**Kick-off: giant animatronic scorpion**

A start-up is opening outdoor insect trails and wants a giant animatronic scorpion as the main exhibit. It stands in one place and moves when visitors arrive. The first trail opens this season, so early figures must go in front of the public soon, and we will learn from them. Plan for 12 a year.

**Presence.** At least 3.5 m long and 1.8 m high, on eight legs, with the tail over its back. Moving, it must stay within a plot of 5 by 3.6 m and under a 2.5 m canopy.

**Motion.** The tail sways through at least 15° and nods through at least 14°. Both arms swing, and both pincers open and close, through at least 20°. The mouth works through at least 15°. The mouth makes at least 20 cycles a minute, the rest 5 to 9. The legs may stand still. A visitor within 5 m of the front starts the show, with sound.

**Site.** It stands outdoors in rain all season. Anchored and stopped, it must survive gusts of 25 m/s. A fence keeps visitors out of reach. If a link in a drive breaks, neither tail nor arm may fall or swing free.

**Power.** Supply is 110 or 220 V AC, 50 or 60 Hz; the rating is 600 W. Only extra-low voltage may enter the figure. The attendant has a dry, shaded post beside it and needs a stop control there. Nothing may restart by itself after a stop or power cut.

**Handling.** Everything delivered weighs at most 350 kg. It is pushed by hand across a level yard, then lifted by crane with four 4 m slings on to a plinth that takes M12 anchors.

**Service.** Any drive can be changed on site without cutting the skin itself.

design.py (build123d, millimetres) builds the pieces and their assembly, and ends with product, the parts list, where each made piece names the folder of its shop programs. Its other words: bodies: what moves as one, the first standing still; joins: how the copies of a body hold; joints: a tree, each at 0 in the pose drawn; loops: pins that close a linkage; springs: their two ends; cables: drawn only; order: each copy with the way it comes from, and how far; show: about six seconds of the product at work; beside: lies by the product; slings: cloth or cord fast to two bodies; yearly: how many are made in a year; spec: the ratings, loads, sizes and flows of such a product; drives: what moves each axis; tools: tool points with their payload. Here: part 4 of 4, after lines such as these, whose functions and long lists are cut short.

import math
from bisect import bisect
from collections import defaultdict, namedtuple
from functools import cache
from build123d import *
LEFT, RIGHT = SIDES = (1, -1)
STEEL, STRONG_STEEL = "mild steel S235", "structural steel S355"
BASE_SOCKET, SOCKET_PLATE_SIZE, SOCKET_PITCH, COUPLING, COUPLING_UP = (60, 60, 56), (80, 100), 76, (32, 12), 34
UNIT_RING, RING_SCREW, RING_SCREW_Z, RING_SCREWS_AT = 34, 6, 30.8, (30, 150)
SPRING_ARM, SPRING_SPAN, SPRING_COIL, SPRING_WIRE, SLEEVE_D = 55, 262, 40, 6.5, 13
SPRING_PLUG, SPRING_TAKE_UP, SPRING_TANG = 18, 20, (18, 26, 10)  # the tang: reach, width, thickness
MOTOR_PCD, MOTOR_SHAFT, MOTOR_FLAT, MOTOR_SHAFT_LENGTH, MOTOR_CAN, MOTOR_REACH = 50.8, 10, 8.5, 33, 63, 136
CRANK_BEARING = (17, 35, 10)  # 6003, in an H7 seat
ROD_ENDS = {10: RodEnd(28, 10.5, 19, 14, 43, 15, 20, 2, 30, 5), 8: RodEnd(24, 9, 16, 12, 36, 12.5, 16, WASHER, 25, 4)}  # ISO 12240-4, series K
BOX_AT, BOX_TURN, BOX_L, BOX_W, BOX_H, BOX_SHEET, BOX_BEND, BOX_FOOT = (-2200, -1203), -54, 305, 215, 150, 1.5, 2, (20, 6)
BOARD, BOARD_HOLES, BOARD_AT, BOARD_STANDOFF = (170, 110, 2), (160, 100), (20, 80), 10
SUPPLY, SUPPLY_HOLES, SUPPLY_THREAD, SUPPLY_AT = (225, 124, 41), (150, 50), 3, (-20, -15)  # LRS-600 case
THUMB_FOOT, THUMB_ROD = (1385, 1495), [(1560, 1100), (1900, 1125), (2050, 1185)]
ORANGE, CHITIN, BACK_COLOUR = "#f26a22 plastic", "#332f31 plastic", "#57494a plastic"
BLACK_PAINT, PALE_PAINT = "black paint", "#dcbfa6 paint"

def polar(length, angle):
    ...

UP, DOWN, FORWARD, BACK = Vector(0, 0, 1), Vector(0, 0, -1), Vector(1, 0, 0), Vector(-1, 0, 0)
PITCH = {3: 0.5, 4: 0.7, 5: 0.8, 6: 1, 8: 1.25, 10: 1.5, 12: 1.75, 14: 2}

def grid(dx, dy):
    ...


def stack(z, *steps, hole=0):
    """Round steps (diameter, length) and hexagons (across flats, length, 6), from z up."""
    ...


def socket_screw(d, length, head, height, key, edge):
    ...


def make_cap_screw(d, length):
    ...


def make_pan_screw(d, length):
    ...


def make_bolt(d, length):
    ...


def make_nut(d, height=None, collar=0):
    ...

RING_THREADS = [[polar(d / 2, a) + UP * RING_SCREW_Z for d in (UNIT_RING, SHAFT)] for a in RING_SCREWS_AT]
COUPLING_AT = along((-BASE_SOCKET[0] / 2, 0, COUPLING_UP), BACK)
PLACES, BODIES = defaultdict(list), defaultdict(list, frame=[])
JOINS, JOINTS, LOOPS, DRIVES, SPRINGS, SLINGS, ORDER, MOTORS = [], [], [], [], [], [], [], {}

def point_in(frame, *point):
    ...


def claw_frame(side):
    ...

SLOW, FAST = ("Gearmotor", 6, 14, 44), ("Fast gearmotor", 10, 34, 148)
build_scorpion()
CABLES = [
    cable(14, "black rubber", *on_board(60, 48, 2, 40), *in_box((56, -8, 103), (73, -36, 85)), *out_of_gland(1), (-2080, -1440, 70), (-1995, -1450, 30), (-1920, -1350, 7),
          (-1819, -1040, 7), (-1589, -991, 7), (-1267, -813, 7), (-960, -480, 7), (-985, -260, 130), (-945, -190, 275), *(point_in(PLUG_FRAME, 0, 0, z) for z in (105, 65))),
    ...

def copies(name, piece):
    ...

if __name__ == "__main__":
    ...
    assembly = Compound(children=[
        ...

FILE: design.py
        *copies("Screw M10", make_cap_screw(10, ROD_ENDS[10].bolt)),  # Screw M10
        *copies("Screw M8", make_cap_screw(8, ROD_ENDS[8].bolt)),  # Screw M8
        *copies("Spring bolt", make_cap_screw(8, 70)),  # Spring bolt
        *copies("Tension screw", make_bolt(10, 100)),  # Tension screw
        *copies("Motor screw", socket_screw(6, 35, 10.5, 3.3, 4, 2.4)),  # Motor screw
        *copies("Set screw", socket_screw(5, 8, 5, 0, 2.5, 0.4)),  # Set screw
        *copies("Screw M4", make_pan_screw(4, 8)),  # Screw M4
        *copies("Supply screw", make_pan_screw(4, 4)),  # Supply screw
        *copies("Board screw", make_pan_screw(3, 6)),  # Board screw
        *copies("Inlet screw", make_pan_screw(3, 8)),  # Inlet screw
        *copies("Inlet nut", make_nut(3)),  # Inlet nut
        *copies("Earth screw", make_pan_screw(4, 10)),  # Earth screw
        *copies("Earth nut", make_nut(4)),  # Earth nut
        *copies("Lock nut M8", make_nut(8, collar=2.4)),  # Lock nut M8
        *copies("Lock nut M12", make_nut(12, collar=3.6)),  # Lock nut M12
        *copies("Thin nut M10", make_nut(10, ROD_ENDS[10].nut)),  # Thin nut M10
        *copies("Thin nut M8", make_nut(8, ROD_ENDS[8].nut)),  # Thin nut M8
        *copies("Washer M8", stack(0, (16, 1.6), hole=8.4)),  # Washer M8
        *copies("Washer M10", stack(0, (20, 2), hole=10.5)),  # Washer M10
        *copies("Crank bearing inner", stack(0, (22.8, CRANK_BEARING[2]), hole=CRANK_BEARING[0])),  # Crank bearing inner
        *copies("Crank bearing outer", stack(0, CRANK_BEARING[1:], hole=22.9)),  # Crank bearing outer
        *copies("Standoff", stack(0, (4.2, BOARD_STANDOFF), hole=3)),  # Standoff
        *copies("Rubber foot", stack(-BOX_FOOT[1], BOX_FOOT)),  # Rubber foot
        *copies("Leg screw", make_cap_screw(8, 45)),  # Leg screw
    ])


def made(material, finish, *names):
    return {name: {"folder": name.lower().replace(" ", "_"), "material": material, "finish": finish} for name in names}


def bought(sold_as, finish, material, grams, *threads):
    return {"bought": sold_as, "finish": finish, "material": material, "grams": grams, **({"threads": threads} if threads else {})}


def thread(male, d, start, end, pitch=None):
    return {"male": male, "d": d, "pitch": pitch or PITCH[d], "from": Vector(start), "to": Vector(end)}


MOTOR_THREADS = [thread(False, 6, polar(MOTOR_PCD / 2, a), polar(MOTOR_PCD / 2, a) + DOWN * 14) for a in (0, 120, 240)]
SLOW_MOTOR, FAST_MOTOR = "worm gear motor 24 V DC 1 A, 69:1, 7.4 rpm, 6 N m, park contact", "worm gear motor 24 V DC 2.9 A, 69:1, 24.7 rpm, 10 N m, park contact"
FLANGE_UNIT, CASTOR = "flanged ball bearing unit UCFL205, sealed", "swivel castor 140 x 42, iron wheel, 250 kg, with brake"

product = {
    "name": "Giant animatronic scorpion",
    "yearly": 12,
    "pieces": {
        **made(STEEL, PALE_PAINT, "Trolley keel", "Trolley end", "Trolley rail", "Trolley tie"),
        **made(STRONG_STEEL, PALE_PAINT, "Caster pad"),
        **made(STEEL, BLACK_PAINT, "Base rear bar", "Base front bar", "Base rear side", "Base middle side", "Base front side", "Base runner",
               "Base tie", "Rear post", "Front post", "Strut", "Ankle peg", "Rump rung", "Belly rung", "Chest rung", "Head rung", "Side stringer",
               "Sternum hanger", "Leg socket", "Tail post", "Tail crosshead", "Pillar", "Pivot hub", "Nod hub", "Knuckle block", "Lower tail core",
               "Big spoke", "Small spoke", "Spine rail", "Rump hoop", "Belly hoop", "Chest hoop", "Head hoop", "Back stringer", "Belly stringer",
               "Thumb core", "First leg core", "Second leg core", "Third leg core", "Hind leg core", "Anchor sleeve", "Big ring", "Small ring",
               "Wide ring"),
        **made(STRONG_STEEL, BLACK_PAINT, "Lifting lug", "Sensor plate", "Sternum", "Junction plate", "Tail deck", "Tail bridge", "Head deck",
               "Head bridge", "Head web", "Cross web", "Catch tab", "Mouth plate", "Mouth cheek", "Palm plate", "Palm cheek", "Box tab",
               "Motor cheek", "Plain cheek", "Clevis foot", "Spring lug", "Sway lever", "Nod lever", "Shoulder lever", "Finger lever", "Mouth lever",
               "Sway crank", "Nod crank", "Shoulder crank", "Small crank", "Ankle stay", "Left arm core", "Right arm core", "Upper tail core",
               "Finger core", "Fang fork", "Crank boss", "Socket plate"),
        **made("steel C45", "zinc steel", "Pivot shaft", "Pivot spacer", "End washer", "Nod axle", "Knuckle stud", "Spring sleeve"),
        **made("phosphor bronze", "bronze", "Big bush", "Small bush"),
        **made(STEEL, "zinc steel", "Sway rod", "Nod rod", "Shoulder rod", "Long rod"),
        **made("aluminium 6061-T6", "aluminium", "Bearing housing"),
        **made("FR4", "green plastic", "Sequencer board"),
        **made("steel DC01", BLACK_PAINT, "Box case", "Box inlet panel"),
        **made("PC V0", "clear", "Box outlet panel", "Box lid"),
        **made("foam", ORANGE, "Flank left", "Flank right", "Tail root left", "Tail root right", "Tail left", "Tail right", "First leg", "Second leg",
               "Third leg", "Hind leg", "Tail hatch"),
        **made("foam", CHITIN, "Sting left", "Sting right", "Arm left", "Arm right", "Palm left", "Palm right", "Finger left", "Finger right",
               "Fang"),
        **made("foam", BACK_COLOUR, "Back", "Rear hatch", "Front hatch"),
        **made("rubber CR", ORANGE, "Sway sleeve", "Nod sleeve"),
        **made("rubber CR", CHITIN, "Shoulder sleeve", "Finger sleeve left", "Finger sleeve right", "Mouth lining"),
        "Wall screw": {"bought": "ISO7045 M4x10"},
        "Wall nut": {"bought": "ISO4032 M4"},
        "Ring screw": {"bought": "ISO4026 M6x6"},  # they come with the bearing, in a fine pitch
        "Caster bolt": {"bought": "ISO4017 M8x16"},
        "Bearing bolt": {"bought": "ISO4017 M14x35"},
        "Bearing nut": {"bought": "ISO4032 M14"},
        "Screw M10": {"bought": "ISO4762 M10x30"},
        "Screw M8": {"bought": "ISO4762 M8x25"},
        "Spring bolt": {"bought": "ISO4762 M8x70"},
        "Tension screw": {"bought": "ISO4017 M10x100"},
        "Motor screw": {"bought": "ISO7380 M6x35"},
        "Set screw": {"bought": "ISO4026 M5x8"},
        "Screw M4": {"bought": "ISO7045 M4x8"},
        "Supply screw": {"bought": "ISO7045 M4x4"},
        "Board screw": {"bought": "ISO7045 M3x6"},
        "Inlet screw": {"bought": "ISO7045 M3x8"},
        "Inlet nut": {"bought": "ISO4032 M3"},
        "Earth screw": {"bought": "ISO7045 M4x10"},
        "Earth nut": {"bought": "ISO4032 M4"},
        "Lock nut M8": {"bought": "ISO7040 M8"},
        "Lock nut M12": {"bought": "ISO7040 M12"},
        "Thin nut M10": {"bought": "ISO4035 M10"},
        "Thin nut M8": {"bought": "ISO4035 M8"},
        "Washer M8": {"bought": "ISO7089 M8"},
        "Washer M10": {"bought": "ISO7089 M10"},
        "Crank bearing inner": {"bought": "BEARING 6003"},
        "Crank bearing outer": {"bought": "BEARING 6003"},
        "Standoff": {"bought": "STANDOFF M3x10"},
        "Rubber foot": {"bought": "FOOT 20x6"},
        "Leg screw": {"bought": "ISO4762 M8x45"},
        "Tube plug": bought("ribbed plug for tube 26.9 x 2", "black plastic", "LDPE", 3),
        "Gearmotor": bought(SLOW_MOTOR, "zinc steel", "steel", 1020, *MOTOR_THREADS),
        "Gearmotor shaft": bought(SLOW_MOTOR, "steel", "steel", 80),
        "Fast gearmotor": bought(FAST_MOTOR, "zinc steel", "steel", 1020, *MOTOR_THREADS),
        "Fast gearmotor shaft": bought(FAST_MOTOR, "steel", "steel", 80),
        "Flange bearing": bought(FLANGE_UNIT, "#2f5f8f paint", "cast iron", 450),
        "Flange bearing ring": bought(FLANGE_UNIT, "steel", "bearing steel 100Cr6", 190, *(thread(False, RING_SCREW, *ends) for ends in RING_THREADS)),
        **{f"Rod end M{d}": bought(f"rod end bearing SI{d}T/K", "zinc steel", "steel", 6 * d - 10, thread(False, d, (e.reach, 0), (e.reach - e.depth, 0))) for d, e in ROD_ENDS.items()},
        **{f"Rod end ball M{d}": bought(f"rod end bearing SI{d}T/K", "steel", "bearing steel 100Cr6", 2 * d) for d in ROD_ENDS},
        "Balance spring": bought("extension spring with two screwed-in plugs, galvanised, wire 6.5, outside 40, free length 210, 20 N/mm", "zinc steel", "spring steel", 980,
                                 thread(False, 10, (0, SPRING_SPAN), (0, SPRING_SPAN - SPRING_PLUG))),
        "Caster": bought(CASTOR, "#9a7f74 paint", "steel", 900),
        "Caster wheel": bought(CASTOR, "#6e5750 paint", "cast iron", 1500),
        "Junction box": bought("junction box IP65 110 x 110 x 55, keyed sockets 24 V 16 A", "grey plastic", "PC", 300),
        "Base socket": bought("keyed circular socket in a surface box, 26 poles of 10 A, IP67", "black plastic", "PA6", 140,
                              thread(True, COUPLING[0], *(point_in(COUPLING_AT, 0, 0, z) for z in (0, COUPLING[1])), 1.5)),
        "Cable plug": bought("keyed circular plug with coupling ring, 26 poles of 10 A, IP67", "black plastic", "PA6", 80, thread(False, COUPLING[0], (0, 0), UP * COUPLING[1], 1.5)),
        "Contactor": bought("contactor, coil 24 V DC, 40 A DC, with one auxiliary contact", "dark grey plastic", "PA6", 150),
        "Sound player": bought("MP3 player with class D amplifier, 24 V, 10 W into 8 ohm, microSD card, volume knob, trigger input", "light grey plastic", "ABS", 70),
        "Fan": bought("fan 80 x 25, 24 V 2 W", "black plastic", "PBT-GF30", 80),
        "Start button": bought("push button switch 22 mm, normally open, 24 V DC 3 A", "green plastic", "PA6", 40, thread(True, 22, (0, 0), DOWN * 14, 1.5)),
        "Start button nut": bought("panel nut M22x1.5", "black plastic", "PA6", 3, thread(False, 22, (0, 0), UP * 5, 1.5)),
        "Speaker": bought("outdoor loudspeaker 100 mm, 8 ohm 10 W", "black plastic", "ASA", 450),
        "Infrared sensor": bought("passive infrared sensor 5 V, 8 m, IP65", "black plastic", "ASA", 70),
        "Power supply": bought("enclosed switching power supply 110/220 V AC to 24 V 25 A 600 W, covered terminals", "aluminium", "aluminium", 950,
                               *(thread(False, 4, at, (*at, SUPPLY_THREAD)) for at in grid(*SUPPLY_HOLES))),
        "Mains inlet": bought("IEC C14 inlet with switch and 10 A fuse, 250 V, insulating boot", "black plastic", "PA6", 35),
        "Radio receiver": bought("radio receiver 433 MHz 5 V, self-adhesive case, with hand transmitter", "black plastic", "ABS", 25),
        "Stop button": bought("latching emergency stop switch 22 mm, 24 V DC 16 A", "red plastic", "PA6", 60, thread(True, 22, (0, 0), DOWN * 14, 1.5)),
        "Stop button nut": bought("panel nut M22x1.5", "black plastic", "PA6", 3, thread(False, 22, (0, 0), UP * 5, 1.5)),
        "Small gland": bought("cable gland M16x1.5", "light grey plastic", "PA6", 8, thread(True, 16, (0, 0), DOWN * 9, 1.5)),
        "Small gland nut": bought("gland nut M16x1.5", "light grey plastic", "PA6", 2, thread(False, 16, (0, 0), UP * 5, 1.5)),
        "Cable gland": bought("cable gland M25x1.5", "light grey plastic", "PA6", 20, thread(True, 25, (0, 0), DOWN * 9, 1.5)),
        "Cable gland nut": bought("gland nut M25x1.5", "light grey plastic", "PA6", 4, thread(False, 25, (0, 0), UP * 5, 1.5)),
    },
    "bodies": dict(BODIES),
    # Welds are MIG. Screws in tapped metal go in with medium threadlocker, which is not listed as a join
    # The base only rests on the trolley, which has a brake on each castor and serves on a level yard; on site the base is anchored.
    "joins": JOINS,
    "joints": JOINTS,
    "loops": LOOPS,
    "slings": SLINGS,  # each limb takes its sleeve's hem along, and the wrinkles fold
    # Ratings are the gearmotors' own, at the crank. Each show ends by running every crank on to its park contact, so that the limbs stay in step.
    # The spring (120 N wound in, 1005 to 1315 N, 530 MPa) takes 64 of the upper tail's 70 N m.
    # Both motors have the same gearbox, which bears 34 N m: a gust of 25 m/s puts 15 on a shoulder's. Like all such figures it stands behind a fence.
    "drives": DRIVES,
    "tools": [{"on": f"Thumb core-{k}", "at": point_in(claw_frame(side), THUMB_ROD[-1]), "payload_kg": 0} for k, side in enumerate(SIDES, 1)],  # it carries nothing
    "springs": SPRINGS,
    # Mains, 110/220 V AC, 10 A fuse: cord with a 30 mA residual-current plug, fused inlet with switch, power supply; earth to its own stud on the case, and on to the supply.
    # 24 V DC, 25 A: power supply, contactor, J1 of the sequencer board, in 4 mm2. The motors take 8.9 A running and 23.9 A all at their peak; player, fan and coil 0.7 A.
    # The controller starts the motors one by one and holds them to 18 A together.
    # Stop circuit: supply, stop button, gate switch (delivered loose; its contact opens with the fence's gate), start button with the contactor's auxiliary contact across it, coil. After a stop or a power cut nothing moves until start is pressed.
    # 5 V DC, 0.5 A: regulator U1 on the board, for the controller, the park contacts, the infrared sensor and the radio receiver (J11).
    # Motors: plug-in fuses F1 to F7 (4 A for 2.3 A peak; the mouth 10 A for 9.9) and switches Q1 to Q7 on J2 to J8, park contacts on J12; the cable of 25 x 0.75 mm2
    # (the mouth's cores doubled), the base socket, the junction box, and one four-core branch each to tail sway, tail nod, left and right shoulder,
    # left and right pincer, and mouth. A shunt in each channel lets the controller cut a motor that is held. There are no brakes or encoders.
    # Sound player: fuse F8 and J10. Infrared sensor and speaker (J9): the five-core cable to the plate on the base's front bar. The fan hangs on the supply itself.
    "cables": CABLES,
    "order": ORDER,
    "beside": ["Box case-1"],
    "show": [{"move": {drive["joint"]: 360 * round(drive["speed"] / SLOW[3]) for drive in DRIVES}, "seconds": 8.2, "steady": True}],
    "spec": {"grams": 265000, "size": [None, None, 2130], "volts": 220, "watts": 600},
}
